A brand that sells household appliances online needs a robot vacuum and mop for people in flats and small houses who want clean floors without doing the work every day. It vacuums and wipes hard floors in one pass and vacuums short carpet, with the mop left off. It maps the rooms and finds its way in the dark too. It reaches dust along walls and in corners, keeps off stairs, and doesn't wedge itself under low furniture.

Buyers send such robots back when they arrive damaged, leave a puddle where they park, or choke on hair. So it travels in its own parcel. The owner empties it and cares for filter, cloth and main brush by hand, without tools. The mop must not drip while the robot stands still, even with a full tank.

It charges from the brand's dock, through two contacts 77 mm apart under its front, or from a wall adapter with a 5.5 × 2.1 mm plug. Both give 19 V. Any beam it sends out must be class 1 to IEC 60825-1.

| Target or limit | Value |
|---|---|
| Yearly volume | 200,000 |
| Height | at most 105 mm |
| Width and length | at most 380 mm |
| Mass without water | at most 3.5 kg |
| Battery, nominal | 14.4 V |
| Mean power, standard suction, hard floor | 24 W |
| Running time at that power | 1.5 h |
| Speed on hard floor | at least 0.25 m/s |
| Door sills crossed | 12 mm |
| Water | at least 250 ml |
| Room for dust | at least 300 ml |
| Push on furniture before it turns away | at most 5 N |
| Gaps toward the fan's blades with the dust container out | at most 5 mm |
| Drop in its parcel | 0.8 m |

**Design reasoning**

**What sets the layout**

Water, dust and the 12 mm sill fight for the same 380 mm circle. I start with a round body of 340 mm, so that it can turn on the spot beside a wall, with two driven wheels on its cross axis and a caster ahead.

Could water and dust share the tail? The tail segment inside its walls is about 132 cm² and 4.2 cm deep, or 554 ml. The brief's 250 + 300 ml would fill it, with nothing left for a dividing wall, a latch or the fan. So the tank gets the tail, wrapped round a bulge for the fan, and the dust bin drops into a well just behind the axle. Roller, bin, filter and fan then lie in one line, and the air leaves through the left wall.

Water at the tail tips the robot back. The battery therefore goes ahead, at y 94 (y forward from the centre). As far behind the axle instead, its 205 g would move the centre of gravity back by 205 × 188 / 3500 = 11 mm. Three steel plates over the caster, 172 g at y 133, bring it forward by 172 × 133 / 3500 = 6.5 mm. I estimate that it then lies 7 mm ahead of the axle with tank and bin full and the mop off. That is thin, and needs weighing.

**Seeing in the dark**

A camera fails in the dark. A rangefinder behind the bumper would keep the robot at 76 mm, but sees only ahead. I take a spinning laser module, bought as class 1, and pay with height: its beam runs at 80 mm, over a lid at 75, and the cap above it ends at 93. Three 6 mm posts carry the cap and shade a little of the view. The cap slides 1.5 mm back onto a switch when it meets a sofa's edge. A flat 1,900 rpm motor turns the head by a round belt at 6.3:1, so 300 rpm.

**Wheels and sills**

The full robot weighs about 3.5 kg, or 17 N a wheel if the caster carries nothing. A 66 mm tyre just fits under the deck. At a 12 mm edge its load stands √(33² − 21²) = 25.5 mm from the contact, so each wheel needs 17 × 25.5 = 0.43 N m. The motor is wound for 8,000 rpm and stalls at 0.028 N m and 2.1 A. Three spur stages give 4 × 4 × 3.75 = 60:1, which is 1.7 N m before friction and about 1.1 after it. The motor bridge limits the current to 1.1 A, which leaves 1.1 × 1.1 / 2.1 = 0.58 N m.

At 0.43 N m the last pair carries 0.43 / 0.01575 = 27 N on teeth 5 mm wide of module 0.7, about 22 MPa. A blocked wheel at 0.58 N m makes that 30 MPa. A full stall at 1.1 N m would make 56 MPa, more than damp nylon takes, so the gears hang on the bridge's limit and need a stall test.

Fixed wheels would hang in the air while the belly slides over a sill. Each gear case is therefore also a swinging arm with 28 mm of drop. A long spring pulls with about 16 N on a 37 mm lever, so 16 × 37 / 66 = 9 N at the tyre when up, and about 5 N at full drop. A 27° ramp and two skids lift the nose until the caster rolls up.

**Sweeping and suction**

The roller is 151 mm long, about what the wheel housings leave beside its gear case. It turns at 9,200 / 7.33 = 1,255 rpm. Its frame floats 5 mm on two trunnions to follow carpet, and a rubber throat with folds joins it to the bin's well. A clipped guard comes off by hand, and the roller drops out at its cap end. Two side brushes reach 45 mm beyond the rim at the front corners.

With the bin out, a hand can reach the fan's inlet. I mould five 2 mm bars across it with 4 mm slots. They cover a third of the inlet, which I accept, because then no switch has to sense the bin.

**Water**

Gravity feed would keep wetting the floor in the dock. A small diaphragm pump draws through a self-closing valve in the tank and feeds four drip holes by channels that fork evenly. A full tank still stands 48 mm above the holes, about 0.5 kPa, and the pump's check valves open that way, so only their opening pressure can hold it. The cloth is 5 mm thick under a plate 4.2 mm off the floor, so it is pressed on. The plate pulls off the tank for carpet.

**Touching furniture**

At 0.3 m/s the robot carries ½ × 3.5 × 0.3² = 0.16 J. The bumper slides 3.5 mm against two springs of 1.0 N each, rising to 1.8 N. They take only 0.01 J, so a soft pad round the front takes the first of the rest. A glancing knock skews the bumper onto one of its two switches.

So the robot has to slow before it touches. The laser's beam passes over low things, and two wide-angle distance sensors therefore look out through the bumper's window, 51 mm above the floor. Each sees 60° and points 14° off straight ahead, between the bumper's guides and springs. Together they cover the robot's whole width from about 125 mm ahead of its nose; what has come nearer, the controller must remember. The floor enters their view 51 / tan 30° = 88 mm ahead of them, so the controller must also tell it from things that stand on it. Slowing from 0.3 to 0.05 m/s at 1 m/s² takes (0.3² − 0.05²) / 2 = 0.044 m. They draw 0.1 W each, under 1% of the 24 W.

**Pieces and making**

At 200,000 a year nearly everything is injection moulded: PC-ABS for chassis and turret, ABS for shell, lid, bumper and bin, smoked polycarbonate for the welded tank, so that the water shows. Gear cases are glass-filled nylon, and gears are nylon against acetal. Foam seals and rubber blades are die cut from sheet, springs coiled, axles headed. Motors, fan, pump, bearings, pack and sensors are bought.

**Supply and leads**

Four 18650 cells in series give 14.4 V. With 2,000 mAh cells that is 28.8 Wh, or 1.2 h at 24 W. With 2,600 mAh it is 37.4 Wh and 1.56 h. The 24 W are fan 11, roller 4.5, wheels 3, side brushes 1.5, rangefinder 2, boards and pump 2. The leads meet on a main board ahead of the bin, with different plugs wherever a swap would do harm. Rear leads pass outside the wheel housings, clear of the arms.

**Assembly and service**

Wheel modules, roller unit, caster, rangefinder, bin and tank are built aside. The chassis takes caster, plates, roller unit, wheels, brush drives, pump, fan and board in that order, then the bumper. The top carries the rangefinder and the button; its two leads have loops, so it is plugged in before it is lowered and screwed from below. The battery goes in from underneath, behind a screwed cover. The owner lifts the lid for the bin and draws the tank out astern.

**Check**

- Volume: the processes chosen suit 200,000 a year; cycle times have to be worked out.
- Height: met, 93 mm at the cap.
- Width and length: met, 344 and 343 mm over pad and brushes. The bristles sweep 215 mm from the centre at the front corners, but bend.
- Mass: 3.0 kg by estimate, to be weighed.
- 14.4 V: met. 24 W and 1.5 h: a new pack gives 1.56 h on the budget above, which is thin, so to be tested.
- Speed: met by calculation. The wheel motors' 8,000 rpm are 0.46 m/s unloaded. Stall torque is 1.1 N m, or 0.92 with the pack down at 12 V, and speed there at 0.2 N m a wheel is 0.46 × 12 / 14.4 × (1 − 0.2 / 0.92) = 0.30 m/s. Wound for 5,800 rpm, they would fall to about 0.22 or less at that load, which misses the target. The 0.58 N m that the bridge allows is still enough for a sill; the motors draw more current for it than slower ones, so to be tested.
- Sills: torque suffices; grip on the edge decides, to be tested. It takes a friction of 25.5 / 21 = 1.2, more than smooth rubber surely gives, so the tread must hook on or get deeper blocks.
- Water: in doubt. The tank has room for about 280 ml, but filled level, its neck, 5 mm deep, traps some 30 ml of air. Another 30 ml lies below the outlet and stays behind, which leaves about 220 ml to use. The neck must be shorter and the outlet lower.
- Dust: met by volume, about 360 ml ahead of the filter. Only some 220 ml lies below the inlet's lower edge, so real filling is to be tested.
- Push: 3.6 N from the springs at full travel; friction and switch levers add to it, to be tested. At 0.3 m/s the 0.15 J that the springs leave would make at least 0.15 / 0.002 = 75 N over the pad's 2 mm. So the controller slows the robot to 0.05 m/s before it touches, where it carries ½ × 3.5 × 0.05² = 0.0044 J and leaves the springs room for the motors that still turn; that costs time along furniture. For whatever the laser's beam misses it has the two distance sensors, to be tested on low and dark things and against the floor's and the window's own reflection. What they miss too is still hit at full speed, and there the limit is missed: 0.16 J at 5 N takes 32 mm of travel, not 3.5. Further sensors must close those gaps.
- Gaps toward the fan's blades: met, 4 mm at the inlet. A 7 mm gap higher up in the well's rear wall leads only to the fan's closed casing.
- Care without tools: met for bin, filter, cloth and roller. Each side brush has one screw.
- Hair, and pick-up on hard floor and short carpet: to be tested; the controller must stop a tangled brush.
- Walls and corners: the bristles reach a wall, but the corner lies 172 × √2 = 243 mm from the centre, 28 mm beyond them, so they must be longer.
- Finding its way in the dark, keeping off stairs (four cliff sensors) and not wedging: to be tested.
- No drip when parked: to be tested with a full tank. The pump's specification must ask for an opening pressure above 0.5 kPa, or a shut-off valve must follow it.
- Dock contacts and adapter plug: met, 77 mm apart and 5.5 × 2.1 mm. 19 V suits the planned charger, which ends at 16.8 V.
- Class 1 beam: specified for the bought laser module and distance sensors, but not yet for the infrared cliff and wall sensors, whose supplier must confirm it.
- Parcel drop: to be tested. At 100 g the steel plates pull 170 N on their two screws. The parcel's cushioning isn't drawn yet.

design.py (build123d, millimetres) builds the pieces and their assembly, and ends with product, the parts list, where each made piece names the folder of its shop programs. Its other words: bodies: what moves as one, the first standing still; joins: how the copies of a body hold; joints: a tree, each at 0 in the pose drawn; after: joints that move first; flexible: thin and springy; stops: copies that meet at the end of a range; couples: gears, screws, belts and cables; followers: pushed along until they touch; rolls: how it runs on the floor; springs: their two ends; cables: drawn only; order: each copy with the way it comes from, and how far; show: about six seconds of the product at work; along: threaded on before the wire is fixed; bends: pressed aside as the other moves; in_place: wound, tied or threaded where it sits; limbs: a latch, tab or flap that bends as part of its piece; yearly: how many are made in a year; spec: the ratings, loads, sizes and flows of such a product; drives: what moves each axis. Part 1 of 5:

FILE: design.py
"""Robot vacuum and mop with a laser turret. +y is forward, +x the robot's right, the floor is z = 0."""
import math

from build123d import *


# Moulding practice
DRAFT = 0.6  # on every face along a pull
SHUT_OFF = 3  # on edges along which the mould's halves shut on each other
WALL = 2.4  # shell, bumper and wells
CASE_WALL = 1.8  # gear cases
BIG_PILOT, BIG_CLEAR, BIG_BOSS = 2.3, 3.2, 6.4  # for 2.9 mm thread-forming screws
PILOT, CLEAR, BOSS = 1.75, 2.5, 4.8  # for 2.2 mm thread-forming screws
TIGHT_PIN, GEAR_PIN_SEAT = 1.97, 1.98  # grip a knurled 2 mm pin, in plain and in glass-filled plastic
CORNER_R, ROOT_R = 1, 0.6  # inside corners between walls, and the roots of ribs and bosses
EAR = 2  # thickness of a screwed ear
STAKE_D, STAKE_SPARE, STAKE_HEAD = 1.96, 1.7, (3.4, 0.5)  # a peg, the length of it that is melted down, and the head that this gives

# Body
BODY_R, SKIRT_Z, LEAN = 170, 14, 1.5
RIM_Z, DECK_Z = 72, 71
CEILING = DECK_Z - 2
SEAM_Y = 5  # where the skirt ends and the bumper's gap begins
BAY_ANGLE, BAY_TOP, BAY_CORNER = 52, 60, 2.5  # the tank's opening, each way from the tail
VENT_ROWS, VENT_H = (38, 44, 50, 56), 3.2
VENT_COLUMNS = ((1, 8.5), (9.3, 27.2), (28, 35))  # degrees behind the left beam
PANEL_ANGLE, PANEL_Z = -29, 50  # switch and socket, on the right
SWITCH_AT, JACK_TURN = 10, -4.5  # along the panel, and degrees from its middle
SWITCH_WINDOW, JACK_HOLE, JACK_DIMPLE, DIMPLE_R = (24, 12.5), 7, 11, 167.6
PANEL_R, JACK_R, BRACKET_Z, BRACKET_SCREW, BRACKET_TOE = 161.2, 164.3, 30, (14, 152), 143  # the bracket that carries them
PANEL_X = 125  # vents and windows end inside the skirt
POSTS, POST_TOP = ((52, 121), (147, -24), (38, -134)), 57  # the shell's screws, and mirrored

# Lid, button and turret cap
LID_A, LID_B, LID_Y, LID_Z, LID_LIP_Z, LID_BEVEL = 147, 156.5, -4.5, 75, 72.2, 1
LID_UNDER, NOSE_UNDER = LID_Z - WALL, DECK_Z + 0.3
HINGE_Y, HINGE_Z, HINGE_R, LID_SWING = 138.4, 68.8, 2.2, 100
LUGS, KNUCKLE, DECK_NOSE, LID_PIN = ((12, 16), (28, 32)), (16.3, 27.7), HINGE_Y - 3.2, 20  # each knuckle lies between two lugs
LID_RESTS, LID_MAGNET, MAGNET_D, MAGNET_T = (70, -125), (0, -135), 5, 2
BUTTON, BUTTON_D, LAMP = (73, 58), 22, (73, 35)
BUTTON_BOARD_Z, BUTTON_SCREWS, BUTTON_SOCKET = 60, ((79, 42), (73, 75.5)), (68.5, 47)
BUTTON_BOARD = (63, 83, 31, 80)
BUTTON_FLANGE = (CEILING - 1.6, CEILING - 0.4)  # clear of the deck, so that no tolerance holds the switch down
TURRET_Y, TURRET_HOLE_R = 55, 40
CAP_R, CAP_SKIRT_Z, CAP_Z, CAP_POST_W = 36.5, 85, 93, 6
CAP_POSTS = (90, 210, 330)
CAP_SCREW_R, CAP_TRAVEL, SPIGOT_D, COLLAR_R = 42, 1.5, 5.2, 37.8  # a knock slides the cap astern onto a switch

# Bumper
BUMP = 3.5  # its travel
BUMPER_Y, BUMPER_Z, BUMPER_TOP = SEAM_Y + 4, 19, 75.5
FLANGE_Z = CEILING - 0.2
PAD_Y, PAD_Z, PAD_T = 13, (19.5, 65), 2
WINDOW_Y, WINDOW_Z, WINDOW_T = 32, (30, 58), 1.9
EYES, EYE_Z = (15, 52, 90, 128), 47  # wall sensor and three dock receivers, degrees from +x
DISTANCE_EYES = (76, 104)  # two wide-angle distance sensors, between the bumper's guides and springs
HOOK_Y, HOOK_X, HOOK_Z = 18, 153, 36  # the hooks also strike the switches
GUIDE_X, GUIDE_Y, GUIDE_Z = 20, 156.5, 37  # the bumper skews about these ribs at a knock from the side
BUMP_SWITCH, BUMP_SWITCH_Z = (151.5, 6.35), 36.5
BUMP_SPRING_X, BUMP_SPRING_Y, BUMP_SPRING_Z, BUMP_SPRING_D = 60, (134.5, 151.5), 32, 5.5
STRIP_R, STRIP_ANGLES, STRIP_SEAT = 161.5, (9, 42, 75, 105, 138, 171), 17.4  # its six screws
RAMP, RAMP_TOP, STRIP_INNER = 27, (168.4, 18.3), 157  # one cone under strip, chassis and bottom cover lifts the nose onto a sill
SKID_X, SKID_Y, SKID_Z = (24, 26.4), (126, 134), (4, 14.5)  # two skids carry it on until the caster takes over

# Chassis
FLOOR_Z, FLOOR_TOP, FLOOR_R = 10, 13, 155
LEDGE_Z, LEDGE_TOP, FRONT_R, FRONT_TOP = 18.8, 21, 162, 55
BAY_Y, BULGE_X, BULGE_Y, BULGE_R, BAY_WALL_TOP = -94, 50.5, -145.2, 12.5, 58
SHELVES, SHELF_TOP = ((76, 104, -112, BAY_Y + 1), (44, 57.5, -140, BAY_Y + 1)), 12.4  # carry the tank, and mirrored
WELL_X, WELL_Y, WELL_TOP, KEY_TOP = 85.6, (-68.1, -3.4), 63.8, 42  # the bin's well
CELLS = (134, 37, 19)  # four 18650 cells, two by two in line
CELLS_Y, CELLS_Z, CELLS_CEILING = 94, 11.8, 33
CELLS_PLUG, PLUG_ROOM = (0, 70), (-20, 20, 64.4, 78)  # a finger reaches each side of the pack's plug
COVER_Z, COVER_Y, COVER_SEAT, COVER_NOSE = 8, -60, 11.6, (50, 117)  # the bottom cover
COVER_LAND = 1  # what the ramp leaves of its rim
CHASSIS_GATE = (0, WELL_Y[1] - 8)
COVER_SCREWS = ((64, 122.5), (29, 67.6), (130, -50))  # and mirrored
CLIFFS = ((38.6, 143.9, -15), (140.5, 12, -86))  # x, y and the way its ear points; and mirrored. The front ones lead the caster by 17
CLIFF_EAR, CLIFF_SEAT = 12.5, 19
CHARGE_PAD, CHARGE_PAD_W, PAD_SHEET, PAD_TAB = (38.5, 128.5), 18, 0.5, 4
SPEAKER = (-116, -72)
BOARD_Z, BOARD_T = 42, 1.6
BOARD_HALF = ((31, 45), (31, 78), (75, 78), (75, 114), (44, 114), (44, 130))
BOARD_SCREWS = ((52, 97), (24, 82), (30, 110))  # and mirrored
# JST series, with their data sheets' sizes: pitch, the header's length beyond its end pins, its width and height, the height with the plug in, and amps
SERIES = {"ZH": (1.5, 1.5, 3.5, 4.5, 5.6, 1), "PH": (2, 1.95, 4.5, 6, 8, 2), "EH": (2.5, 2.5, 3.8, 6, 8.1, 3)}
SOCKETS = {  # one for each lead: series, ways, x, y, turn. Only leads of one pin-out share a kind of plug
    **{f"{hand} {name}": (series, ways, side * x, y, turn) for hand, side in (("right", 1), ("left", -1)) for name, series, ways, x, y, turn in (
        ("wheel", "PH", 5, 71, 86.5, 90), ("lift", "ZH", 2, 71, 98, 90), ("brush", "PH", 2, 71, 106.5, 90), ("side cliff", "PH", 4, 56.5, 86, 90),
        ("bumper", "ZH", 2, 56.5, 108, 90), ("front cliff", "PH", 4, 37, 126, 0), ("distance", "PH", 3, 36, 118, 0))},
    "fan": ("EH", 4, 64, 85.5, 90), "pump": ("PH", 2, 64, 95.8, 90), "switch": ("ZH", 2, 64, 102.2, 90), "jack": ("EH", 2, 64, 109.3, 90),
    "roller": ("EH", 3, -64, 85, 90), "speaker": ("ZH", 3, -64, 96, 90), "mop": ("ZH", 2, -64, 107, 90), "button": ("PH", 4, 44, 110, 0),
    "wall": ("PH", 3, 26, 126, 0), "right dock": ("PH", 3, 16.5, 126, 0), "front dock": ("PH", 3, 7.4, 126, 0), "left dock": ("PH", 3, -26, 126, 0),
    "pads": ("EH", 2, -1.5, 126, 0), "rangefinder": ("PH", 6, -13.3, 126, 0)}
PLUG_H = {series: sizes[4] for series, sizes in SERIES.items()}
POWER_PLUG_H, POWER_PINS = 16.5, (-3.96, 0, 3.96)  # the pack's JST VH, under the board

# Wheel modules: points are (y, z), levels are x, all of the right-hand one
AXLE, ARM_PIVOT, WHEEL_MOTOR, ARM_SWING = (0, 33), (66, 20), (46.5, 38), 24
ARM_BORE = 4.1  # drilled, for a 4 mm pin
TYRE_D, TYRE_X, RIM_D, TREADS = 66, (111, 129), 58, 20
WHEEL_STAGES = ((0.5, 12, 48), (0.6, 12, 48), (0.7, 12, 45))  # module and teeth, 60:1
STAGE_X = ((104.3, 107.3), (100.4, 103.9), (94.9, 99.9))  # the faces of each stage's wheel
CASE_X, SPLIT_X, COVER_X = 109.5, 100.5, 92.5
GEAR_RECESS, GEAR_GATE = 1.2, (4.5, 0)  # a cluster's gate lies sunk in its web, clear of the faces that rub
GEAR_PIN_FIT, GEAR_PIN_FLOAT = 2.04, 0.25  # the cover's hole for a 2 mm pin, and its slot's play each way
CASE_SCREWS = ((-21.4, 33), (16.9, 10.3), (62.8, 33))
BUSH_X, AXLE_X, AXLE_STEP = (107.7, 117.7), (92.8, 127.3), 119
BUSH_SEAT, BUSH_SHOULDER = 9.9, BUSH_X[1] - 2  # drilled, for an ISO 2795 flanged bush
HORN_TIP, HORN_PEG, SPRING_X, SPRING_POST_Y, SPRING_D = (71, 64.3), (70.5, 57), 103.5, -17, 6.5
HOUSING, HOUSING_Z, HOUSING_LOW, HOUSING_ROOF = (91.4, 131.2, -35, 75.5), 15, 58, 67  # its inside
HOUSING_STEP = (111, 24)  # its roof is low outside and ahead of this corner
HOUSING_GATE = (111, 10)  # on its roof
HOUSING_SCREWS = ((100, -41), (137.2, -9), (116, 81.5))
WHEEL_OPENING = (*HOUSING[:3], 57)  # in the floor
MOTOR_NOTCH = (26, 60.5, 51.5)  # y from, y to, top
LIFT_SWITCH, LIFT_LEAD, LIFT_LEAD_D = (98.8, 44.7), (33, 62.5), 8  # the hole passes its plug
HOOK_WINDOW, HOOK_NOTCH = (96.5, 106, 53, 61), (1.4, 0.8)  # a spring hook reaches in here; each peg has a notch for the spring's loop

# Caster
CASTER_Y, CASTER_TRAIL, CASTER_D, CASTER_W, CASTER_WEB = 136, 9, 22, 14, 2.4
CASTER_WELL_R, FORK_Z, FORK_HUB_Z, CASTER_CEILING, CASTER_TOP, CASTER_LAND = 21, 24, 22, 28.5, 52, 3

# Counterweight: a stack of plates on the caster's well keeps the nose down when the tank is full and the mop is off
WEIGHT_Z, WEIGHT_T, WEIGHT_PLATES, WEIGHT_CORNER = CASTER_CEILING + WALL, 2.5, 3, 2
WEIGHT_HALF = ((45.5, 116.5), (45.5, 127.3), (54.5, 127.3), (54.5, 137.4), (28.5, 137.4), (28.5, 151.5), (15.5, 151.5), (15.5, 157.5))
WEIGHT_SCREW, WEIGHT_PEG, WEIGHT_PEG_D, WEIGHT_HOLE, TOWER_HOLE = (48.5, 132.3), (14, 141), 3, 3.4, 12.4  # screw and peg are mirrored

# Roller unit: points are (y, z), levels are x
ROLLER, ROLLER_R, ROLLER_X = (28, 20), 20, (-70.8, 80)
ROLLER_OPENING = (-88.6, 88.6, WELL_Y[1] + WALL, 62)  # in the floor
HOOD_R, HOOD_X, HOOD_Z = 21.5, (-73.4, 84), 5  # its inside
FRAME_PIVOT, FRAME_SWING, FRAME_ARM_X, FRAME_ARM_Z, FRAME_TAIL = (78, 22), 5.6, (71.5, 74.5), (17, 27), 88
CLAMP_SCREW, CLAMP_Z = (79, 86.5), 24.7
ROLLER_STAGES, ROLLER_TRAIN_ANGLE = ((0.6, 12, 48), (0.8, 18, 33)), 35  # 7.3:1
ROLLER_CASE_X, ROLLER_COVER_X = -75.5, -85.4
ROLLER_STAGE_X, ROLLER_PINION_W = ((-85, -82), (-81.7, -77.7)), 4
ROLLER_LUGS, ROLLER_COVER_SCREWS = ((25.5, 46), (54.5, 11.5)), ((15, 33), (64, 28), (45, 51.5))
CLIP_X, CLIP_LEDGE_Z, GUARD_KEY_X = (-34, 58), 17, 20
THROAT_X, THROAT_Y, THROAT_Z, THROAT_WALL = 31, (7.5, 22), (44, 58), 0.9  # its bore
COLLAR_Z, COLLAR_TILT, COLLAR_LIP, FOLD = 35.7, 32, (1.1, 1.5), (3, 2.3)  # the bellows stands on a slanted collar; reach and rise of each of its four leaves
CORE_D, CHANNEL_R, CHANNEL_W, DRIVE_SQUARE, DRIVE_NOSE_D = 20, 13, 2, 9, 24.5
BRISTLE_R, CAP_FLANGE_R, BARB_Z = ROLLER_R + 0.6, 7.5, CLIP_LEDGE_Z + 0.52  # the bristles bend on the floor

# Side brushes
BRUSH, BRUSH_R = (102, 103), 70
TUFT_D, TUFT_DEPTH = 3, 7
BRUSH_Z, BRUSH_ARM_R, BRUSH_ARMS, BRUSH_EARS, BRUSH_SEAT = 6.5, 20, 3, (-9.5, 17.5), 20

# Bin and air way
BIN_X, BIN_Y, BIN_Z, BIN_WALL = 80, (-65.6, -4.4), (FLOOR_TOP, 64), 2.2  # at its foot
BIN_RIB_X, BIN_RIB_Y, BIN_RIB_T = 85, 22, 2.6  # guide it in the well, each way from its middle
FOAM_T, FOAM_GAP, SEAL_H = 2, 1.4, 3  # the foam seals, free and squeezed; the lip seal behind the bin
FILTER_X, FILTER_Z, FILTER_T = 55, (19.2, 47), 9.9  # its opening
BIN_CATCH_Z, DOOR_UNDER, BIN_COVER_Z = 51.5, BIN_Z[1] + FOAM_GAP, 67.2  # the cover is a door, hinged on the left and latched on the right
DOOR_HINGE, DOOR_R, DOOR_SWING, DOOR_LATCH_W, DOOR_LATCH_T = (-83.2, 66.3), 2.2, 110, 16, 1.5  # in (x, z)
HANDLE_Y, HANDLE_Z, HANDLE_X, HANDLE_REACH = -35, 69.7, 42, 28
FAN_Y, FAN_R, FAN_Z, FAN_EARS, FAN_EAR_R = -106, 35, (38, 58), (20, -20, 200), 42
PLENUM_X, PLENUM_TOP, FAN_INLET = 32, 34, 34
FAN_BARS, FAN_BAR_W, FAN_BAR_PITCH = 5, 2, 6  # across the inlet: they keep fingers from the impeller while the bin is out
DUCT = ((-42, -71), (-95, -71), (-135, -46), (-157, -39), (-135.5, -90), (-42, -90))
DUCT_Z, DUCT_WALL, DUCT_SCREWS = (36, 58.5), 1.6, ((-104, -57), (-142, -38))

# Tank, water feed and mop
TANK_R, TANK_ANGLE, TANK_Z, TANK_SEAM, TANK_TOP = 169.3, 51.5, 12.6, 44.5, 59
TANK_STEP, TANK_GRIP = 0.5, (32, 2.6, 164)  # the top half stands back at the seam; half width, height and radius of the finger recess under the latch
TANK_WALL = 2.2
POCKET_X, POCKET_Z, LATCH_X, LATCH_Z, LATCH_BAR_Z = 19, 24, 16.8, 27, 38
POCKET_Y, LATCH_TOP, LATCH_TRAVEL, LATCH_SCREW, LATCH_SPRING_Y = -155, 55.4, 3, (26.5, -157), -160.5
FILL, FILL_D, FILL_TAB = (86, -118), 16, 16
OUTLET_X, OUTLET_Z = 108, 20
PUMP, PUMP_SEAT, PUMP_EARS = (77, -80.5), 19, 24
DRIP_Y, DRIP_PITCH, DRIP_ROW, DRIP_FEED_X = -86, 52, 5, 43
DRIP_X, DRIP_FEED_Y, CHANNEL = [DRIP_PITCH * (k - 1.5) for k in range(4)], DRIP_Y + 2 * DRIP_ROW, (1.8, 1.6)
MOP_SENSOR, MOP_MAGNET = (-88, -86), (-93, -88)  # a reed switch tells that the mop plate is on
MOP_R, CLOTH_T = 143, 5
MOP_Y, MOP_POSTS = -66, ((63, -120), (67, -102))  # the rear one has a peg; and mirrored
MOP_FACE, MOP_T = CLOTH_T - 0.8, 1.8  # the cloth is thicker than the room under the plate, so the tail bears on it
MOP_CLIP_X, MOP_BARB_Z = (62, 72), 16.6  # and mirrored
TAPE, TAPE_T, TAPE_Y = (76, 13), 0.5, (MOP_Y - 7, -127)  # three hold the cloth's whole leading edge, one its tail
DRIP_PEG = (70, DRIP_FEED_Y)  # locates the drip strip; and mirrored

# Rangefinder, about its own axis
BASE_Z, BEARING_Z, DRUM_R, ROTOR_TOP, BELT_Z, BELT_D = (59, 61), 62.5, 29.25, 70, 64.5, 1.5
HEAD_R, HEAD_TOP, LASER_Z, LENS_X = 31, 89.5, 80, 11
TURRET_MOTOR, PULLEY_D, TEETH_R, HEAD_SCREW_R = (44, 17), 8, 24, 18.5
SPIGOT_TOP, CAP_BAR, CAP_SWITCH = BASE_Z[1] + EAR + 0.2, (-22, 28, 43.5, 49.5), (20, 35.6)
CAP_SPRING_X, CAP_SPRING_Y, CAP_SPRING_Z, CAP_SPRING_D = -18, (33.5, CAP_BAR[2]), BASE_Z[1] + 2.2, 4
SCANNER_BOARD, SCANNER_Z, SCANNER_SCREWS, SCANNER_SOCKET = (-29, 27, -20, 30), 54.4, ((-20, 20), (20, -14)), (0, 23)
COIL_PADS, MOTOR_PADS, SWITCH_PADS = (7, 0), (24, 6), (CAP_SWITCH[0] + 2.5, CAP_SWITCH[1] - 8.5)  # where leads are soldered to that board

ADD, CUT = Mode.ADD, Mode.SUBTRACT
ACROSS = Plane.YZ  # sketches in (y, z), levels in x
ASTERN = Plane.XZ  # sketches in (x, z), levels in -y
FAR = 200  # beyond the body


def slope(rise, angle=DRAFT):
    return rise * math.tan(math.radians(angle))


def skin_r(z):
    return BODY_R - slope(z - SKIRT_Z, LEAN)


def ramp_z(r):
    return RAMP_TOP[1] - slope(RAMP_TOP[0] - r, RAMP)


def ramp_r(z):
    return RAMP_TOP[0] - slope(RAMP_TOP[1] - z, 90 - RAMP)


def polar(r, angle, about=(0, 0)):
    return about[0] + r * math.cos(math.radians(angle)), about[1] + r * math.sin(math.radians(angle))


def bearing_of(a, b):
    return math.degrees(math.atan2(b[1] - a[1], b[0] - a[0]))


def swung(point, about, angle):
    return polar(math.dist(point, about), bearing_of(about, point) + angle, about)


def pairs(*points):
    """Each point, and its mirror image on the left."""
    return [(side * x, y) for x, y in points for side in (1, -1)]


def facing(angle):
    """Sketches in (along the rim, z), levels outward at that angle from +x."""
    return Plane((0, 0, 0), x_dir=(*polar(1, angle + 90), 0), z_dir=(*polar(1, angle), 0))


def centres(stage):
    module, small, large = stage
    return module * (small + large) / 2


def corner(a, from_a, b, from_b):
    """The point at these distances from a and b, to the right of the line from a to b."""
    span = math.dist(a, b)
    return polar(from_a, bearing_of(a, b) - math.degrees(math.acos((from_a**2 + span**2 - from_b**2) / (2 * from_a * span))), a)


SECOND_AXIS = polar(centres(WHEEL_STAGES[2]), 0, AXLE)
FIRST_AXIS = corner(SECOND_AXIS, centres(WHEEL_STAGES[1]), WHEEL_MOTOR, centres(WHEEL_STAGES[0]))
WHEEL_MOTOR_TURN = bearing_of(WHEEL_MOTOR, FIRST_AXIS) + 90
WHEEL_MOTOR_SCREWS = [polar(r, WHEEL_MOTOR_TURN, WHEEL_MOTOR) for r in (8.5, -8.5)]
ROLLER_IDLER = polar(centres(ROLLER_STAGES[1]), ROLLER_TRAIN_ANGLE, ROLLER)
ROLLER_MOTOR = polar(centres(ROLLER_STAGES[0]), ROLLER_TRAIN_ANGLE, ROLLER_IDLER)
ROLLER_MOTOR_SCREWS = [polar(r, ROLLER_TRAIN_ANGLE + 90, ROLLER_MOTOR) for r in (8, -8)]
TURRET_MOTOR_TURN = bearing_of((0, 0), TURRET_MOTOR) + 90
TURRET_MOTOR_SCREWS = [polar(r, TURRET_MOTOR_TURN, TURRET_MOTOR) for r in (8.5, -8.5)]
CAP_SCREWS = [polar(CAP_SCREW_R, a) for a in CAP_POSTS]
FAN_SCREWS = [polar(FAN_EAR_R, a, (0, FAN_Y)) for a in FAN_EARS]
STRIP_SCREWS = [polar(STRIP_R, a) for a in STRIP_ANGLES]
CLIFF_SCREWS = pairs(*[polar(CLIFF_EAR, a, (x, y)) for x, y, a in CLIFFS])
BRUSH_SCREWS = pairs(*[(BRUSH[0] + BRUSH_EARS[0], BRUSH[1] + s * BRUSH_EARS[1]) for s in (1, -1)])
PUMP_SCREWS = [(PUMP[0] + s * PUMP_EARS, PUMP[1]) for s in (1, -1)]
WEIGHT_OUTLINE, WEIGHT_TOP = (*WEIGHT_HALF, *[(-x, y) for x, y in reversed(WEIGHT_HALF)]), WEIGHT_Z + WEIGHT_PLATES * WEIGHT_T
BRACKET_SCREWS = [swung((BRACKET_SCREW[1], s * BRACKET_SCREW[0]), (0, 0), PANEL_ANGLE) for s in (1, -1)]
SWITCH_PINS, SWITCH_T = (-3.25, 3.25), 5.8  # the holes and the thickness of a 13 x 6 microswitch


# Outlines

def rect(x0, x1, y0, y1, r=0):
    with BuildSketch() as outline:
        with Locations(((x0 + x1) / 2, (y0 + y1) / 2)):
            RectangleRounded(abs(x1 - x0), abs(y1 - y0), r) if r else Rectangle(abs(x1 - x0), abs(y1 - y0))
    return outline.face()


def around(at, w, h, r=0):
    return rect(at[0] - w / 2, at[0] + w / 2, at[1] - h / 2, at[1] + h / 2, r)


def disc(d, at=(0, 0)):
    with BuildSketch() as outline:
        with Locations(at):
            Circle(d / 2)
    return outline.face()


def oval(a, b, at=(0, 0)):
    with BuildSketch() as outline:
        with Locations(at):
            Ellipse(a, b)
    return outline.face()


def polygon(*points, r=0):
    """r rounds every corner; a point's third number rounds that one."""
    with BuildSketch() as outline:
        Polygon(*[point[:2] for point in points], align=None)
        for x, y, radius in (point for point in points if len(point) > 2):
            fillet(outline.vertices().sort_by_distance((x, y, 0))[0], radius)
        if r:
            fillet(outline.vertices(), r)
    return outline.face()


def hull(*circles):
    """A band drawn tight round circles (centre, radius), listed anticlockwise."""
    ahead = [*circles[1:], circles[0]]
    ways = [bearing_of(a, b) - math.degrees(math.acos((ra - rb) / math.dist(a, b))) for (a, ra), (b, rb) in zip(circles, ahead)]
    with BuildSketch() as outline:
        with BuildLine():
            for (a, ra), (b, rb), way, next_way in zip(circles, ahead, ways, [*ways[1:], ways[0]]):
                Line(polar(ra, way, a), polar(rb, way, b))
                CenterArc(b, rb, way, (next_way - way) % 360)
        make_face()
    return outline.face()


def combined(*outlines, less=(), within=None):
    with BuildSketch() as outline:
        add(outlines)
        if less:
            add(less, mode=CUT)
        if within:
            add(within, mode=Mode.INTERSECT)
    return outline.face()


def grown(outline, by):
    return Face(outline.outer_wire().offset_2d(by, kind=Kind.INTERSECTION))


def teeth(module, count, shift):
    """An involute spur gear, 20 degrees, with a tooth on +x and 0.15 module of backlash in a pair."""
    pitch, pressure = module * count / 2, math.radians(20)
    base, root, tip = pitch * math.cos(pressure), pitch + module * (shift - 1.25), pitch + module * (shift + 1)
    foot = base if base > root + 0.1 else root

    def half(r):
        roll = math.acos(min(base / r, 1))
        thick = math.pi / 2 + 2 * shift * math.tan(pressure) - 0.075
        return math.degrees(thick / count + math.tan(pressure) - pressure - math.tan(roll) + roll)

    edges, step = [], 360 / count
    for at in (k * step for k in range(count)):
        rising, falling = ([polar(r, at + side * half(r)) for r in (foot, (foot + tip) / 2, tip)] for side in (-1, 1))
        gap = [falling[0], polar(root, at + half(foot)), polar(root, at + step - half(foot)), polar(foot, at + step - half(foot))]
        edges += [Edge.make_three_point_arc(*rising), Edge.make_line(rising[-1], falling[-1]), Edge.make_three_point_arc(*falling[::-1])]
        edges += [Edge.make_line(a, b) for a, b in zip(gap, gap[1:]) if math.dist(a, b) > 1e-6]
    return Face(Wire(edges))


# Features

def drafted(outline, z0, z1, angle=DRAFT, on=Plane.XY):
    """The outline, full size at level z0 and drawn in by the angle on its way to z1 (let out, if that is negative)."""
    body = Solid.extrude(outline.moved(Location((0, 0, z0))), (0, 0, z1 - z0))
    if angle:
        sides = [face for face in body.faces() if abs(face.normal_at().Z) < 0.5]
        body = body.draft(sides, Plane((0, 0, z0), z_dir=(0, 0, z1 - z0)), angle)
    return body.moved(on.location)


def face_at(body, z):
    return min(body.faces().filter_by(Plane.XY), key=lambda face: abs(face.center().Z - z))


def eased(body, z, r=CORNER_R):
    """The body with the edges of its face at level z rounded: cut away, it leaves a fillet."""
    return body.fillet(r, face_at(body, z).edges())


def rooted(outline, z0, z1, r=ROOT_R, angle=DRAFT):
    """A drafted extrusion with a fillet round its foot, on a thin sole that lies in the wall that it stands on."""
    body = drafted(outline, z0, z1, angle)
    if not r:
        return body
    body = body.fuse(drafted(grown(outline, r + 0.05), z0, z0 + math.copysign(0.2, z0 - z1), 0))
    return body.fillet(r, face_at(body, z0).inner_wires()[0].edges())


def pad(outline, z0, z1, mode=ADD, angle=DRAFT, on=Plane.XY, twin=False, root=0):
    """Adds or cuts a drafted extrusion; twin: and its mirror image on the left; root: the fillet at its foot."""
    body = rooted(outline, z0, z1, root, angle).moved(on.location)
    add([body, body.mirror(Plane.YZ)] if twin else body, mode=mode)


def plate(outline, z0, z1, mode=ADD, on=Plane.XY, twin=False):
    """Adds or cuts an extrusion that is too short to need draft, or isn't moulded."""
    pad(outline, z0, z1, mode, 0, on, twin)


def pegs(d, z0, z1, places=((0, 0),), mode=ADD, angle=DRAFT, on=Plane.XY, root=0):
    add([rooted(disc(d, at), z0, z1, root, angle).moved(on.location) for at in places], mode=mode)


def holes(d, z0, z1, places=((0, 0),), on=Plane.XY):
    pegs(d, z0, z1, places, CUT, 0, on)


def fenced(inside, thick, z0, z1, root=0):
    """A wall that stands round an outline at z0 and thins toward z1, with that fillet on each side."""
    room = drafted(inside, z0, z1, -DRAFT)
    return rooted(grown(inside, thick), z0, z1, root).cut(eased(room, z0, root) if root else room)


def fence(inside, thick, z0, z1, root=0):
    add(fenced(inside, thick, z0, z1, root))


def revolved(*profile):
    return Solid.revolve(polygon(*profile).moved(Plane.XZ.location), 360, Axis.Z).rotate(Axis.Z, -90)


def turned(*profile, mode=ADD, at=(0, 0), on=Plane.XY):
    """Adds or cuts a profile of (radius, level) turned all round."""
    add(revolved(*profile).moved(on.location * Location(at)), mode=mode)


def lead_in(d, z, way, places=((0, 0),), on=Plane.XY, size=0.4):
    """Chamfers the mouths of holes at level z; way: +1 if they run on upward."""
    add([drafted(disc(d + 2 * size, at), z, z + way * size, 45, on) for at in places], mode=CUT)


def waisted(d, z0, waist, z1, places=((0, 0),), on=Plane.XY):
    """Long holes, cored from both ends: full size where the pins meet."""
    for end in (z0, z1):
        pegs(d, waist, end, places, CUT, -DRAFT, on)


def screw_bosses(places, z0, z1, big=False, depth=None, root=0):
    """Bosses from z0 to z1, cored from z1 for a thread-forming screw."""
    outer, pilot, way = (BIG_BOSS, BIG_PILOT, math.copysign(1, z0 - z1)) if big else (BOSS, PILOT, math.copysign(1, z0 - z1))
    pegs(outer + 2 * slope(abs(z1 - z0)), z0, z1, places, root=root)
    bottom = z1 + way * depth if depth else z0
    pegs(pilot + slope(6), z1, bottom, places, CUT)
    lead_in(pilot, z1, way, places, size=0.3)


def stake(places, z, way):
    """Melts the pegs that stand beyond level z down into heads."""
    holes(STAKE_D + 0.1, z, z + way * STAKE_SPARE, places)
    pegs(STAKE_HEAD[0], z, z + way * STAKE_HEAD[1], places, angle=0)


def mirrored(piece, about=Plane.YZ):
    with BuildPart() as twin:
        add(piece)
        mirror(about=about, mode=Mode.REPLACE)
    return twin.part


# The skin

def sector(angle, inset=0):
    """All that lies within this angle of the tail."""
    apex = (0, -inset / math.sin(math.radians(angle)))
    return polygon(apex, polar(2 * FAR, -90 - angle, apex), polar(2 * FAR, -90 + angle, apex))


def ahead_of_seam():
    return drafted(rect(-FAR, FAR, SEAM_Y, FAR), SKIRT_Z, LID_Z, -DRAFT)


def behind_bumper():
    return drafted(rect(-FAR, FAR, -FAR, BUMPER_Y), BUMPER_Z, LID_Z + 1, -DRAFT)


def deck_outline():
    return combined(oval(LID_A - 3, LID_B - 3, (0, LID_Y)), within=rect(-FAR, FAR, 0, DECK_NOSE))


def bay_opening():
    room = drafted(combined(sector(BAY_ANGLE), less=[disc(2 * FLOOR_R)], within=disc(2 * FAR)), SKIRT_Z, BAY_TOP)
    return room.fillet(BAY_CORNER, room.edges().group_by(Axis.Z)[-1].filter_by(GeomType.LINE))


def vent_slots():
    """They all run straight out to the left."""
    ends = [[polar(skin_r(VENT_ROWS[1]), 180 + a)[1] for a in column] for column in VENT_COLUMNS]
    return [drafted(hull(((b + VENT_H / 2, z), VENT_H / 2), ((a - VENT_H / 2, z), VENT_H / 2)), -FAR, -PANEL_X, 0, ACROSS) for a, b in ends for z in VENT_ROWS]


def panel_windows():
    """For switch and socket. They run straight out to the right, not square to the wall"""
    x, y = swung((math.sqrt((skin_r(PANEL_Z) - 1.5) ** 2 - SWITCH_AT**2), SWITCH_AT), (0, 0), PANEL_ANGLE)
    switch = around((y, PANEL_Z), SWITCH_WINDOW[0] * x / math.hypot(x, y), SWITCH_WINDOW[1], 0.8)
    x, y = polar(DIMPLE_R - 0.5, PANEL_ANGLE + JACK_TURN)
    jack = oval(JACK_HOLE / 2, (JACK_HOLE + 0.6) * x / DIMPLE_R / 2).moved(Location((y, PANEL_Z), 90))
    return [drafted(outline, FAR, PANEL_X, 0, ACROSS) for outline in (switch, jack)]


def knuckle_outline(top):
    """A round end about the lid's hinge, with drafted flanks up to top."""
    r = HINGE_R + 0.4
    lean = slope(top - HINGE_Z, 2)
    return combined(disc(2 * r, (HINGE_Y, HINGE_Z)), polygon((HINGE_Y - r, HINGE_Z), (HINGE_Y + r, HINGE_Z), (HINGE_Y + r + lean, top), (HINGE_Y - r - lean, top)))


def make_top_shell():
    with BuildPart() as shell:
        # skirt, rim and the dish inside it
        turned((0, DECK_Z), (155, DECK_Z), (161.5, RIM_Z), (skin_r(RIM_Z) - 0.7, RIM_Z), (skin_r(RIM_Z - 0.7), RIM_Z - 0.7), (BODY_R, SKIRT_Z),
               (BODY_R - WALL, SKIRT_Z), (skin_r(CEILING) - WALL, CEILING), (skin_r(CEILING) - WALL - 0.8, CEILING + 0.8), (161.5, CEILING + 0.8), (155, CEILING), (0, CEILING))
        add(ahead_of_seam(), mode=CUT)
        add(bay_opening(), mode=CUT)
        add(vent_slots(), mode=CUT)
        add(panel_windows(), mode=CUT)
        pad(disc(JACK_DIMPLE, (0, PANEL_Z)), DIMPLE_R, BODY_R, CUT, -36, facing(PANEL_ANGLE + JACK_TURN))  # takes the grip of a 5.5 x 2.1 plug
        # the deck runs on under the lid and over the bumper's flange
        plate(deck_outline(), CEILING, DECK_Z)
        opening = rect(-WELL_X - 1.8, WELL_X + 1.8, WELL_Y[0] - 2, WELL_Y[1] + 2, 3)
        pad(grown(opening, 1.6), CEILING, WELL_TOP + 0.4, root=CORNER_R)
        plate(opening, CEILING, DECK_Z, CUT)
        pad(opening, CEILING, WELL_TOP + 0.4, CUT, -DRAFT)
        pegs(6, DECK_Z, LID_UNDER, pairs(LID_RESTS))
        pegs(MAGNET_D + 3, CEILING, CEILING - 1.4, [LID_MAGNET])
        holes(MAGNET_D + 0.1, DECK_Z - MAGNET_T, DECK_Z, [LID_MAGNET])
        pegs(8, CEILING, CEILING + 0.5, pairs(HOUSING_GATE), CUT, 45)  # room for the vestiges of the wheel housings' gates
        # collar round the turret
        pegs(2 * (TURRET_HOLE_R - 0.6), DECK_Z, LID_Z - 1, [(0, TURRET_Y)], angle=2, root=CORNER_R)
        pegs(2 * COLLAR_R, CEILING, LID_Z, [(0, TURRET_Y)], CUT, -DRAFT)
        feet = [(x, y + TURRET_Y) for x, y in CAP_SCREWS]
        pegs(SPIGOT_D + 2.2, CEILING, SPIGOT_TOP, feet)  # their rims hold the cap's feet down
        screw_bosses(feet, CEILING, SPIGOT_TOP, big=True)
        # button, indicator and their board
        holes(BUTTON_D + 0.6, CEILING, DECK_Z, [BUTTON])
        pegs(5.5, CEILING, CEILING - 2, [LAMP])
        holes(2.46, CEILING - 2, DECK_Z, [LAMP])
        screw_bosses(BUTTON_SCREWS, CEILING, BUTTON_BOARD_Z + BOARD_T, root=ROOT_R)
        # bosses for the chassis, ribs that hold the tank down, and stiffeners
        screw_bosses(pairs(*POSTS), CEILING, POST_TOP, big=True, root=ROOT_R)
        pad(rect(62, 63.6, -150, -100), DECK_Z - 0.5, TANK_TOP + 0.3, twin=True)
        pad(rect(108, 109.6, -122, -100), DECK_Z - 0.5, TANK_TOP + 0.3, twin=True)
        pad(rect(-44, 44, 106, 107.4), CEILING, CEILING - 4)
        # four hinge lugs are deep ribs, whose ends stop the open lid's nose; a rib across ties them to the front screws
        hinge = (HINGE_Y, HINGE_Z)
        stop = [swung((HINGE_Y + reach, NOSE_UNDER), hinge, -LID_SWING) for reach in (11, 6.5)]
        lug = combined(disc(2 * HINGE_R, hinge), polygon((107, DECK_Z), (107, CEILING - 4), (124, stop[0][1]), *stop, polar(HINGE_R, -15, hinge), (HINGE_Y, DECK_Z)))
        for x0, x1 in LUGS:
            body = drafted(lug, x0, x1, 0, ACROSS) & drafted(rect(x0, x1, 0, FAR), HINGE_Z, 0).fuse(drafted(rect(x0, x1, 0, FAR), HINGE_Z, DECK_Z, 0))
            add([body, body.mirror(Plane.YZ)])
        pad(rect(2.6 - POSTS[0][0], POSTS[0][0] - 2.6, POSTS[0][1] - 0.9, POSTS[0][1] + 0.9), CEILING, POST_TOP + 2)
        holes(TIGHT_PIN, -LUGS[1][1], LUGS[1][1], [hinge], ACROSS)
    return shell.part


def make_lid():
    with BuildPart() as lid:
        plate(oval(LID_A, LID_B, (0, LID_Y)), LID_LIP_Z, LID_Z)
        fillet(lid.edges().group_by(Axis.Z)[-1], 1)
        chamfer(lid.edges().group_by(Axis.Z)[0], LID_BEVEL)  # for a fingertip, all round
        inside = oval(LID_A - 2, LID_B - 2, (0, LID_Y))
        plate(inside, LID_LIP_Z, LID_UNDER, CUT)
        holes(2 * TURRET_HOLE_R, LID_UNDER, LID_Z, [(0, TURRET_Y)])
        lead_in(2 * TURRET_HOLE_R, LID_Z, -1, [(0, TURRET_Y)], size=0.8)
        holes(BUTTON_D + 1.2, LID_UNDER, LID_Z, [BUTTON])
        lead_in(BUTTON_D + 1.2, LID_Z, -1, [BUTTON])
        holes(3, LID_UNDER, LID_Z, [LAMP])
        # the wall thickens toward the knuckles and the nose that meets the stops; a magnet holds the tail down
        nose = drafted(polygon((100, LID_UNDER), (122, NOSE_UNDER), (FAR, NOSE_UNDER), (FAR, LID_UNDER)), -40, 40, 0, ACROSS)
        add(nose & drafted(oval(LID_A - 1.5, LID_B - 1.5, (0, LID_Y)), DECK_Z, LID_Z, 0))
        plate(knuckle_outline(NOSE_UNDER), *KNUCKLE, on=ACROSS, twin=True)
        holes(2.2, -KNUCKLE[1], KNUCKLE[1], [(HINGE_Y, HINGE_Z)], ACROSS)
        pegs(MAGNET_D + 2.4, LID_UNDER, NOSE_UNDER, [LID_MAGNET])
        holes(MAGNET_D + 0.1, NOSE_UNDER, NOSE_UNDER + MAGNET_T, [LID_MAGNET])
    return lid.part


def cap_body():
    foot = BASE_Z[1]
    return drafted(disc(2 * (CAP_R + slope(CAP_SKIRT_Z - foot))), foot, CAP_Z)


def cap_windows():
    """Three wide windows leave three posts."""
    corners = ((20, 8), (60, 3), (80, 60), (60, 117), (20, 112))
    return [drafted(polygon(*[polar(r, post + a) for r, a in corners]), BASE_Z[1], CAP_SKIRT_Z) for post in CAP_POSTS]


def cap_slot(screw, r):
    return hull((screw, r), ((screw[0], screw[1] + CAP_TRAVEL), r))


def make_turret_cap():
    foot = BASE_Z[1]
    x0, x1, y0, y1 = CAP_BAR
    with BuildPart() as cap:
        add(cap_body())
        fillet(cap.edges().group_by(Axis.Z)[-1], 1.6)
        add(eased(drafted(disc(2 * CAP_R - 4.8), foot, CAP_Z - 2), CAP_Z - 2), mode=CUT)
        add(cap_windows(), mode=CUT)
        # slotted feet slide on the base's spigots; a bar on the front one has a tab for the spring and one for the switch
        for angle, screw in zip(CAP_POSTS, CAP_SCREWS):
            plate(combined(hull((polar(CAP_R, angle), CAP_POST_W / 2 - 0.3), (screw, 4.7)), cap_slot(screw, 4.7), less=[disc(2 * CAP_R - 1)]), foot, foot + EAR)
        plate(rect(*CAP_BAR, 0.5), foot, foot + EAR)
        for x in (x0, x1 - 8):
            plate(rect(x, x + 8, y0, y0 + 2, 0.5), foot + EAR, foot + EAR + 3)
        for screw in CAP_SCREWS:
            plate(cap_slot(screw, SPIGOT_D / 2 + 0.1), foot, foot + EAR, CUT)
    return cap.part


def make_button():
    r, (rest, flange), stem = BUTTON_D / 2, BUTTON_FLANGE, BUTTON_BOARD_Z + BOARD_T + 5
    with BuildPart() as button:
        turned((0, LID_Z), (r - 0.7, LID_Z), (r - 0.1, LID_Z - 0.6), (r, flange), (r + 1.5, flange), (r + 1.5, rest),
               (r - 1.5, rest), (r - 1.6, LID_Z - 1.8), (1.6, LID_Z - 1.8), (1.5, stem), (0, stem))
    return button.part


def make_light_guide():
    seat = CEILING - 2
    with BuildPart() as guide:
        turned((0, LID_Z - 0.2), (1.1, LID_Z - 0.2), (1.2, DECK_Z), (1.2, seat), (2, seat), (2, seat - 1), (1.2, seat - 1), (1.1, seat - 3.5), (0, seat - 3.5))
    return guide.part


def eye_ports():
    """The wall sensor looks out to the right, the dock receivers and distance sensors ahead."""
    (_, y), *receivers = (polar(skin_r(EYE_Z) - 1, a) for a in EYES + DISTANCE_EYES)
    return [drafted(around((y, EYE_Z + 4), 14, 9, 2), FAR, FRONT_R - 8, 0, ACROSS),
            *[drafted(around((x, EYE_Z + 4), 14, 9, 2), -FAR, 12 - ahead, 0, ASTERN) for x, ahead in receivers]]


def make_bumper():
    under, crown = FLANGE_Z - 2, BUMPER_TOP - 2
    with BuildPart() as bumper:
        # wall, raised rim and the flange that slides under the deck
        turned((skin_r(BUMPER_Z), BUMPER_Z), (skin_r(BUMPER_TOP - 0.8), BUMPER_TOP - 0.8), (skin_r(BUMPER_TOP) - 0.8, BUMPER_TOP), (164.1, BUMPER_TOP),
               (163.3, BUMPER_TOP - 0.8), (162, FLANGE_Z, CORNER_R), (130, FLANGE_Z), (130, under), (164, under), (164.6, crown, 0.5),
               (skin_r(crown) - WALL, crown, 0.5), (skin_r(BUMPER_Z) - WALL, BUMPER_Z))
        plate(rect(163.5, 167, 0, BUMPER_Y + 2.4), under, crown + 0.5, twin=True)  # closes the rim's ends
        add(behind_bumper(), mode=CUT)
        plate(oval(LID_A - 7, LID_B - 1.5, (0, LID_Y)), under, FLANGE_Z, CUT)
        dip = ((64, 130), (64, 146.3), (54, 146.3), (40, 149.6), (20, 153.3), (8, 154.5))
        plate(polygon(*dip, *[(-x, y) for x, y in reversed(dip)]), under, FLANGE_Z, CUT)  # the lid's nose dips here
        add(eye_ports(), mode=CUT)
        # hooks, guides and spring seats hang from the flange
        inside = drafted(disc(2 * (BODY_R - 1)), SKIRT_Z, crown + 0.5, LEAN)
        seat = BUMP_SPRING_Y[1] - slope(crown - BUMP_SPRING_Z)
        for rib, top, foot in ((rect(HOOK_X, FAR, HOOK_Y - 2.6, HOOK_Y + slope(crown - HOOK_Z)), crown, HOOK_Z),
                               (rect(GUIDE_X - 1.3, GUIDE_X + 1.3, GUIDE_Y, FAR), crown, GUIDE_Z),
                               *[(rect(BUMP_SPRING_X + x - 1.1, BUMP_SPRING_X + x + 1.1, seat, FAR), crown, BUMP_SPRING_Z - 4) for x in (-2.3, 2.3)]):
            body = (drafted(rib, top, foot) & inside).cut(drafted(disc(2 * 163), FLANGE_Z - 1, top, -6))
            add([body, body.mirror(Plane.YZ)])
    return bumper.part


def rear_opening(y, heights, r):
    """A round-cornered field on the bumper, as seen from the side, that begins at y."""
    return drafted(rect(y, FAR, *heights, r), -FAR, FAR, 0, ACROSS)


def make_bumper_pad():
    low, high = PAD_Z
    with BuildPart() as rubber:
        turned((skin_r(low), low), (skin_r(low) + PAD_T - 0.6, low), (skin_r(low) + PAD_T, low + 0.8), (skin_r(high) + PAD_T, high - 0.8),
               (skin_r(high) + PAD_T - 0.6, high), (skin_r(high), high))
        add(rear_opening(PAD_Y, PAD_Z, 3), mode=Mode.INTERSECT)
        add(rear_opening(WINDOW_Y, WINDOW_Z, 2), mode=CUT)
    return rubber.part


def make_bumper_window():
    low, high = WINDOW_Z[0] + 0.2, WINDOW_Z[1] - 0.2
    with BuildPart() as window:
        turned((skin_r(low), low), (skin_r(low) + WINDOW_T, low + 0.3), (skin_r(high) + WINDOW_T, high - 0.3), (skin_r(high), high))
        add(rear_opening(WINDOW_Y + 0.2, (low, high), 2), mode=Mode.INTERSECT)
    return window.part


def under_ramp():
    return revolved((ramp_r(0), 0), (FAR, 0), (FAR, ramp_z(FAR)))


STRIP_BACK = ((STRIP_INNER, SKID_Z[1]), (ramp_r(LEDGE_Z - 2), LEDGE_Z))  # the ramp's upper face

def make_bumper_strip():
    low, top = SKID_Z
    with BuildPart() as strip:
        turned((STRIP_INNER, low), (RAMP_TOP[0], low), (RAMP_TOP[0], LEDGE_Z), *STRIP_BACK[::-1])
        plate(rect(-FAR, FAR, -FAR, BUMPER_Y), low, LEDGE_Z, CUT)
        pegs(6.8, LEDGE_Z, low, STRIP_SCREWS)
        # the skids bear in grooves of the chassis; their tails slope for backing off a sill
        pad(rect(*SKID_X, SKID_Y[0], STRIP_INNER + 1), top, low, twin=True)
        plate(polygon((SKID_Y[1], low), (SKID_Y[0], FLOOR_Z), (SKID_Y[0], low)), -FAR, FAR, CUT, ACROSS)
        add(under_ramp(), mode=CUT)
        holes(4.6, low, STRIP_SEAT, STRIP_SCREWS)
        holes(CLEAR, low, LEDGE_Z, STRIP_SCREWS)
    return strip.part


# The tank and the mop

def bay_outline(r, angle, inset, gap=0):
    """The tail's segment, less the bulge that houses the fan."""
    back = inset + gap
    bulge = rect(-BULGE_X - back, BULGE_X + back, BULGE_Y - back, 0, BULGE_R + back)
    return combined(disc(2 * r), less=[bulge, rect(-2 * FAR, 2 * FAR, BAY_Y - back, 2 * FAR)], within=sector(angle, inset))


def tank_outline(inset=0, step=0):
    return bay_outline(TANK_R - inset - step, TANK_ANGLE, inset, gap=1)


def tank_face(z):
    """Where the base's front wall stands at that height."""
    return BAY_Y - 1 - slope(TANK_SEAM - z)


def clip_notches():
    x0, x1 = MOP_CLIP_X
    return [drafted(rect(side * (x0 - 0.5), side * (x1 + 0.5), MOP_BARB_Z - 0.5, MOP_BARB_Z + 2), 0.65 - tank_face(MOP_BARB_Z), -BAY_Y - 1, 0, ASTERN) for side in (1, -1)]


def latch_pocket(z0, z1):
    """The latch's slideway, and its narrower mouth; both widen from z0."""
    way = combined(rect(-POCKET_X, POCKET_X, -TANK_R + 3, POCKET_Y), rect(-LATCH_X - 0.3, LATCH_X + 0.3, -TANK_R - 6, POCKET_Y))
    return drafted(way, z0, z1, -DRAFT)


def pocket_walls():
    return rect(-POCKET_X - 2.4, POCKET_X + 2.4, -FAR, POCKET_Y + 2.4)


def tank_room(z, step=0):
    """The inside of one half, from the seam to that level, with its corners rounded."""
    inside = tank_outline(TANK_WALL, step)
    inside = inside.fillet_2d(2 * CORNER_R, inside.vertices().filter_by_position(Axis.Y, -TANK_R * math.cos(math.radians(TANK_ANGLE)) - 5, 0))
    return eased(drafted(inside, TANK_SEAM, z), z)


def make_tank_base():
    floor = TANK_Z + TANK_WALL
    with BuildPart() as tank:
        pad(tank_outline(), TANK_SEAM, TANK_Z)
        fillet(tank.faces().sort_by(Axis.Z)[0].edges().sort_by(SortBy.LENGTH)[-1], 1.5)
        front = tank_face(TANK_Z)
        plate(polygon((front - 1.5, TANK_Z), (front + 0.5, TANK_Z), (front + 0.5, TANK_Z + 2)), -FAR, FAR, CUT, ACROSS)  # rides up onto the shelves
        add(tank_room(floor), mode=CUT)
        # the finger recess in its lower edge
        half, high, r = TANK_GRIP
        for grow, mode, outer in ((TANK_WALL, ADD, TANK_R - 2), (0, CUT, FAR)):
            face = polygon((-half - grow, TANK_Z), (half + grow, TANK_Z), (half + grow - 5, TANK_Z + high + grow), (5 - half - grow, TANK_Z + high + grow))
            ring = revolved((r - grow, TANK_Z), (outer, TANK_Z), (outer, TANK_Z + 6), (r - grow + 0.2, TANK_Z + 6))
            add(drafted(face, 0, FAR, 0, ASTERN) & ring, mode=mode)
        # the latch's pocket stands on the floor, hollow beneath
        add(drafted(pocket_walls(), floor, TANK_SEAM) & drafted(disc(2 * TANK_R - 2), TANK_SEAM, floor))
        add(rooted(pocket_walls(), floor, TANK_SEAM, CORNER_R) & drafted(disc(2 * r - TANK_WALL), floor - 1, floor + 2))
        add(latch_pocket(POCKET_Z, TANK_SEAM), mode=CUT)
        add(eased(drafted(rect(-POCKET_X, POCKET_X, -TANK_R + 3.6, POCKET_Y, 1.5), TANK_Z, POCKET_Z - TANK_WALL), POCKET_Z - TANK_WALL), mode=CUT)
        pegs(3.6, POCKET_Z, POCKET_Z + 4, [(0, LATCH_SPRING_Y)])
        # blind bosses and notches for the mop plate's pegs and clips, and the seat of the outlet valve
        pegs(6.8, floor, TANK_Z + 6, pairs(MOP_POSTS[0]), root=CORNER_R)
        holes(3.15, TANK_Z, TANK_Z + 4, pairs(MOP_POSTS[0]))
        lead_in(3.15, TANK_Z, 1, pairs(MOP_POSTS[0]), size=0.6)
        add(clip_notches(), mode=CUT)
        holes(7, -BAY_Y, -BAY_Y + 5, [(OUTLET_X, OUTLET_Z)], ASTERN)
    return tank.part


def make_tank_top():
    roof = TANK_TOP - TANK_WALL
    seat = rect(-31.2, 31.2, -TANK_R + 4.6, -150.3, 3)
    with BuildPart() as tank:
        pad(tank_outline(0, TANK_STEP), TANK_SEAM, TANK_TOP)
        chamfer(tank.faces().sort_by(Axis.Z)[-1].edges().sort_by(SortBy.LENGTH)[-1], 0.6)
        add(tank_room(roof, TANK_STEP), mode=CUT)
        body = drafted(tank_outline(1, TANK_STEP), TANK_SEAM, roof)
        add(drafted(pocket_walls(), roof, TANK_SEAM) & body)
        # seat and bosses for the latch cover
        add(drafted(rect(-33, 33, -FAR, -140, 3), roof, LATCH_TOP - TANK_WALL) & body)
        pad(seat, TANK_TOP, LATCH_TOP, CUT)
        pegs(5.2, LATCH_TOP - 1, LATCH_TOP - 7, pairs(LATCH_SCREW))
        holes(PILOT + 0.1, LATCH_TOP, LATCH_TOP - 5.6, pairs(LATCH_SCREW))
        add(latch_pocket(TANK_SEAM, TANK_TOP), mode=CUT)
        # sunk filler neck, with room for a fingernail at the plug's tab
        nail = (FILL[0] - FILL_TAB, FILL[1])
        pad(hull((FILL, FILL_D / 2 + 6), (nail, 8.8)), roof, roof - 2)
        pegs(FILL_D + 4, roof - 2, roof - 5, [FILL])
        pad(hull((FILL, FILL_D / 2 + 4.2), (nail, 7)), TANK_TOP, roof, CUT)
        pegs(FILL_D, roof, roof - 5, [FILL], CUT)
        # a lip that locates it in the base for welding
        for lip in (rect(60, 112, BAY_Y - 3.1, BAY_Y - 4.5), rect(BULGE_X + 3.1, BULGE_X + 4.5, -130, -102)):
            pad(grown(lip, 0.3), roof, TANK_SEAM, twin=True)
            plate(lip, TANK_SEAM, TANK_SEAM - 1.5, twin=True)
    return tank.part


def make_latch():
    face, back = TANK_R - 0.6, -POCKET_Y + 0.3  # levels astern
    hook = skin_r(BAY_TOP) - WALL - 0.3
    with BuildPart() as latch:
        pad(rect(-POCKET_X + 0.3, POCKET_X - 0.3, LATCH_Z, LATCH_TOP), TANK_R - 3.5, back, on=ASTERN)
        plate(rect(-LATCH_X, LATCH_X, LATCH_Z, LATCH_BAR_Z, 2), TANK_R - 3.5, face - 0.8, on=ASTERN)  # the finger bar
        fillet(latch.faces().sort_by(Axis.Y)[0].edges(), 0.6)
        # the finger pocket; and under it the room for the spring
        for low, high, mouth, floor in ((LATCH_BAR_Z, LATCH_TOP - 1.8, TANK_R - 3.5, back + 1.8), (LATCH_Z - 2, LATCH_BAR_Z - 2, back, TANK_R - 4)):
            add(eased(drafted(rect(-LATCH_X + 0.3, LATCH_X - 0.3, low, high, 1.5), mouth, floor), floor).moved(ASTERN.location), mode=CUT)
        # the hook, with a 35 degree lead-in
        top = BAY_TOP + 2
        plate(polygon((-hook + 0.6, LATCH_TOP - 1), (-hook + 0.6, top), (-hook + 1.2, top), (-hook + 4.8, top - 2.6), (-hook + 4.8, LATCH_TOP - 1)), -7, 7, on=ACROSS)
    return latch.part


def make_latch_cover():
    with BuildPart() as cover:
        # its front edge stands back from the seat's, for the gate's vestige
        pad(combined(rect(-31, 31, -TANK_R + 4.8, -151, 2.8), rect(-LATCH_X - 0.1, LATCH_X + 0.1, -TANK_R + 1.6, -160)), LATCH_TOP, TANK_TOP)
        pad(rect(-7.4, 7.4, -166, -161.1), LATCH_TOP, TANK_TOP, CUT, -DRAFT)
        holes(CLEAR, LATCH_TOP, TANK_TOP, pairs(LATCH_SCREW))
        holes(4.8, LATCH_TOP + 1.6, TANK_TOP, pairs(LATCH_SCREW))
    return cover.part


def make_fill_plug():
    r, seat = FILL_D / 2, TANK_TOP - TANK_WALL
    with BuildPart() as plug:
        turned((0, seat + 1.8), (r + 3.8, seat + 1.8), (r + 3.8, seat), (r + 0.25, seat), (r + 0.2, seat - 4.2), (r - 0.6, seat - 5), (r - 2, seat - 5), (r - 2.1, seat), (0, seat))
        plate(rect(-FILL_TAB - 2, -r, -4, 4, 3), seat, seat + 1.8)  # pull tab
        holes(1.3, seat, seat + 1.8)  # lets air in as the water leaves
    return plug.part


def make_water_inlet():
    with BuildPart() as probe:
        turned((0, -11.5), (2.13, -11.5), (2.25, -10), (2.33, -2.4), (2.45, -2.4), (2.48, 0), (4, 0), (4, 1.4), (2.15, 1.4), (2.08, 6.5), (0, 6.5))
        waisted(2.1, -11.5, 0, 6.5)
    return probe.part


def make_drip_strip():  # closes the water channels under the chassis
    with BuildPart() as strip:
        plate(rect(DRIP_X[0] - 5, DRIP_X[-1] + 5, DRIP_Y - 4, DRIP_FEED_Y + 4, 3), -1.4, 0)
        pegs(2, 0, 1.2, pairs(DRIP_PEG), angle=0)
        holes(1.2, -1.4, 0, [(x, DRIP_Y) for x in DRIP_X])
    return strip.part


def mop_outline(r, front):
    with BuildSketch() as outline:
        add(combined(disc(2 * r), within=rect(-FAR, FAR, -FAR, front)))
        fillet(outline.vertices(), 8)
    return outline.face()


TAPE_SEAT = CLOTH_T + 2 * TAPE_T
MOP_STEPS = (TAPE_Y[0] - TAPE[1] / 2 - 0.5, TAPE_Y[1] + TAPE[1] / 2 + 0.5)
MOP_UNDERSIDE = ((MOP_Y + 3, TAPE_SEAT + 1.4), (MOP_Y, TAPE_SEAT), (MOP_STEPS[0], TAPE_SEAT), (MOP_STEPS[0] - 1.5, MOP_FACE),
                 (MOP_STEPS[1] + 1.5, MOP_FACE), (MOP_STEPS[1], TAPE_SEAT), (-MOP_R, TAPE_SEAT))  # a ramp, a seat for the tapes, the face that presses, another seat


def clip_windows():
    """Under each barb, to free it from the mould."""
    face = tank_face(MOP_BARB_Z)
    return [rect(side * MOP_CLIP_X[0], side * MOP_CLIP_X[1], face - 1.6, face + 0.1) for side in (1, -1)]


def make_mop_plate():
    top, face, barb = MOP_FACE + MOP_T, tank_face(MOP_BARB_Z), MOP_BARB_Z
    upper = [(y + aside, z + rise) for (y, z), aside, rise in zip(MOP_UNDERSIDE, (0, 0, -0.8, -0.8, 0.8, 0.8, 0), (0.8, *[MOP_T] * 6))]
    with BuildPart() as mop:
        add(drafted(polygon(*MOP_UNDERSIDE, *reversed(upper)), -FAR, FAR, 0, ACROSS) & drafted(mop_outline(MOP_R - 1.5, MOP_UNDERSIDE[0][0]), 0, FLOOR_Z, 0))
        pegs(8.2, top, TANK_Z, pairs(*MOP_POSTS))
        pegs(4.6, MOP_FACE, TANK_Z - MOP_T, pairs(*MOP_POSTS), CUT)
        for at in pairs(MOP_POSTS[0]):
            turned((0, TANK_Z), (1.5, TANK_Z), (1.5, TANK_Z + 3), (1, TANK_Z + 3.5), (0, TANK_Z + 3.5), at=at)
        # two clips with 45 degree barbs: it pulls off the tank by hand, and in the robot the bay's wall locks them
        for window in clip_windows():
            plate(window, MOP_FACE, top, CUT)
        clip = polygon((face + 0.1, top), (face + 1.55, top), (face + 1.4, barb + 1.7), (face + 0.4, barb + 1.7), (face - 0.5, barb + 0.3), (face - 0.5, barb), (face, barb - 0.5))
        body = drafted(clip, 0, FAR, 0, ACROSS) & drafted(rect(*MOP_CLIP_X, -FAR, 0), top, barb + 2, SHUT_OFF)
        add([body, body.mirror(Plane.YZ)])
        holes(7, MOP_FACE, top, [(x, DRIP_Y) for x in DRIP_X])
        pegs(MAGNET_D + 2.6, top, top + MAGNET_T, [MOP_MAGNET])
        holes(MAGNET_D + 0.1, top, top + MAGNET_T, [MOP_MAGNET])
    return mop.part


def make_cloth():
    with BuildPart() as cloth:
        plate(mop_outline(MOP_R, MOP_Y), 0, CLOTH_T)
    return cloth.part


def make_tape():  # one half of a hook-and-loop patch
    with BuildPart() as tape:
        plate(around((0, 0), *TAPE, 3), 0, TAPE_T)
    return tape.part
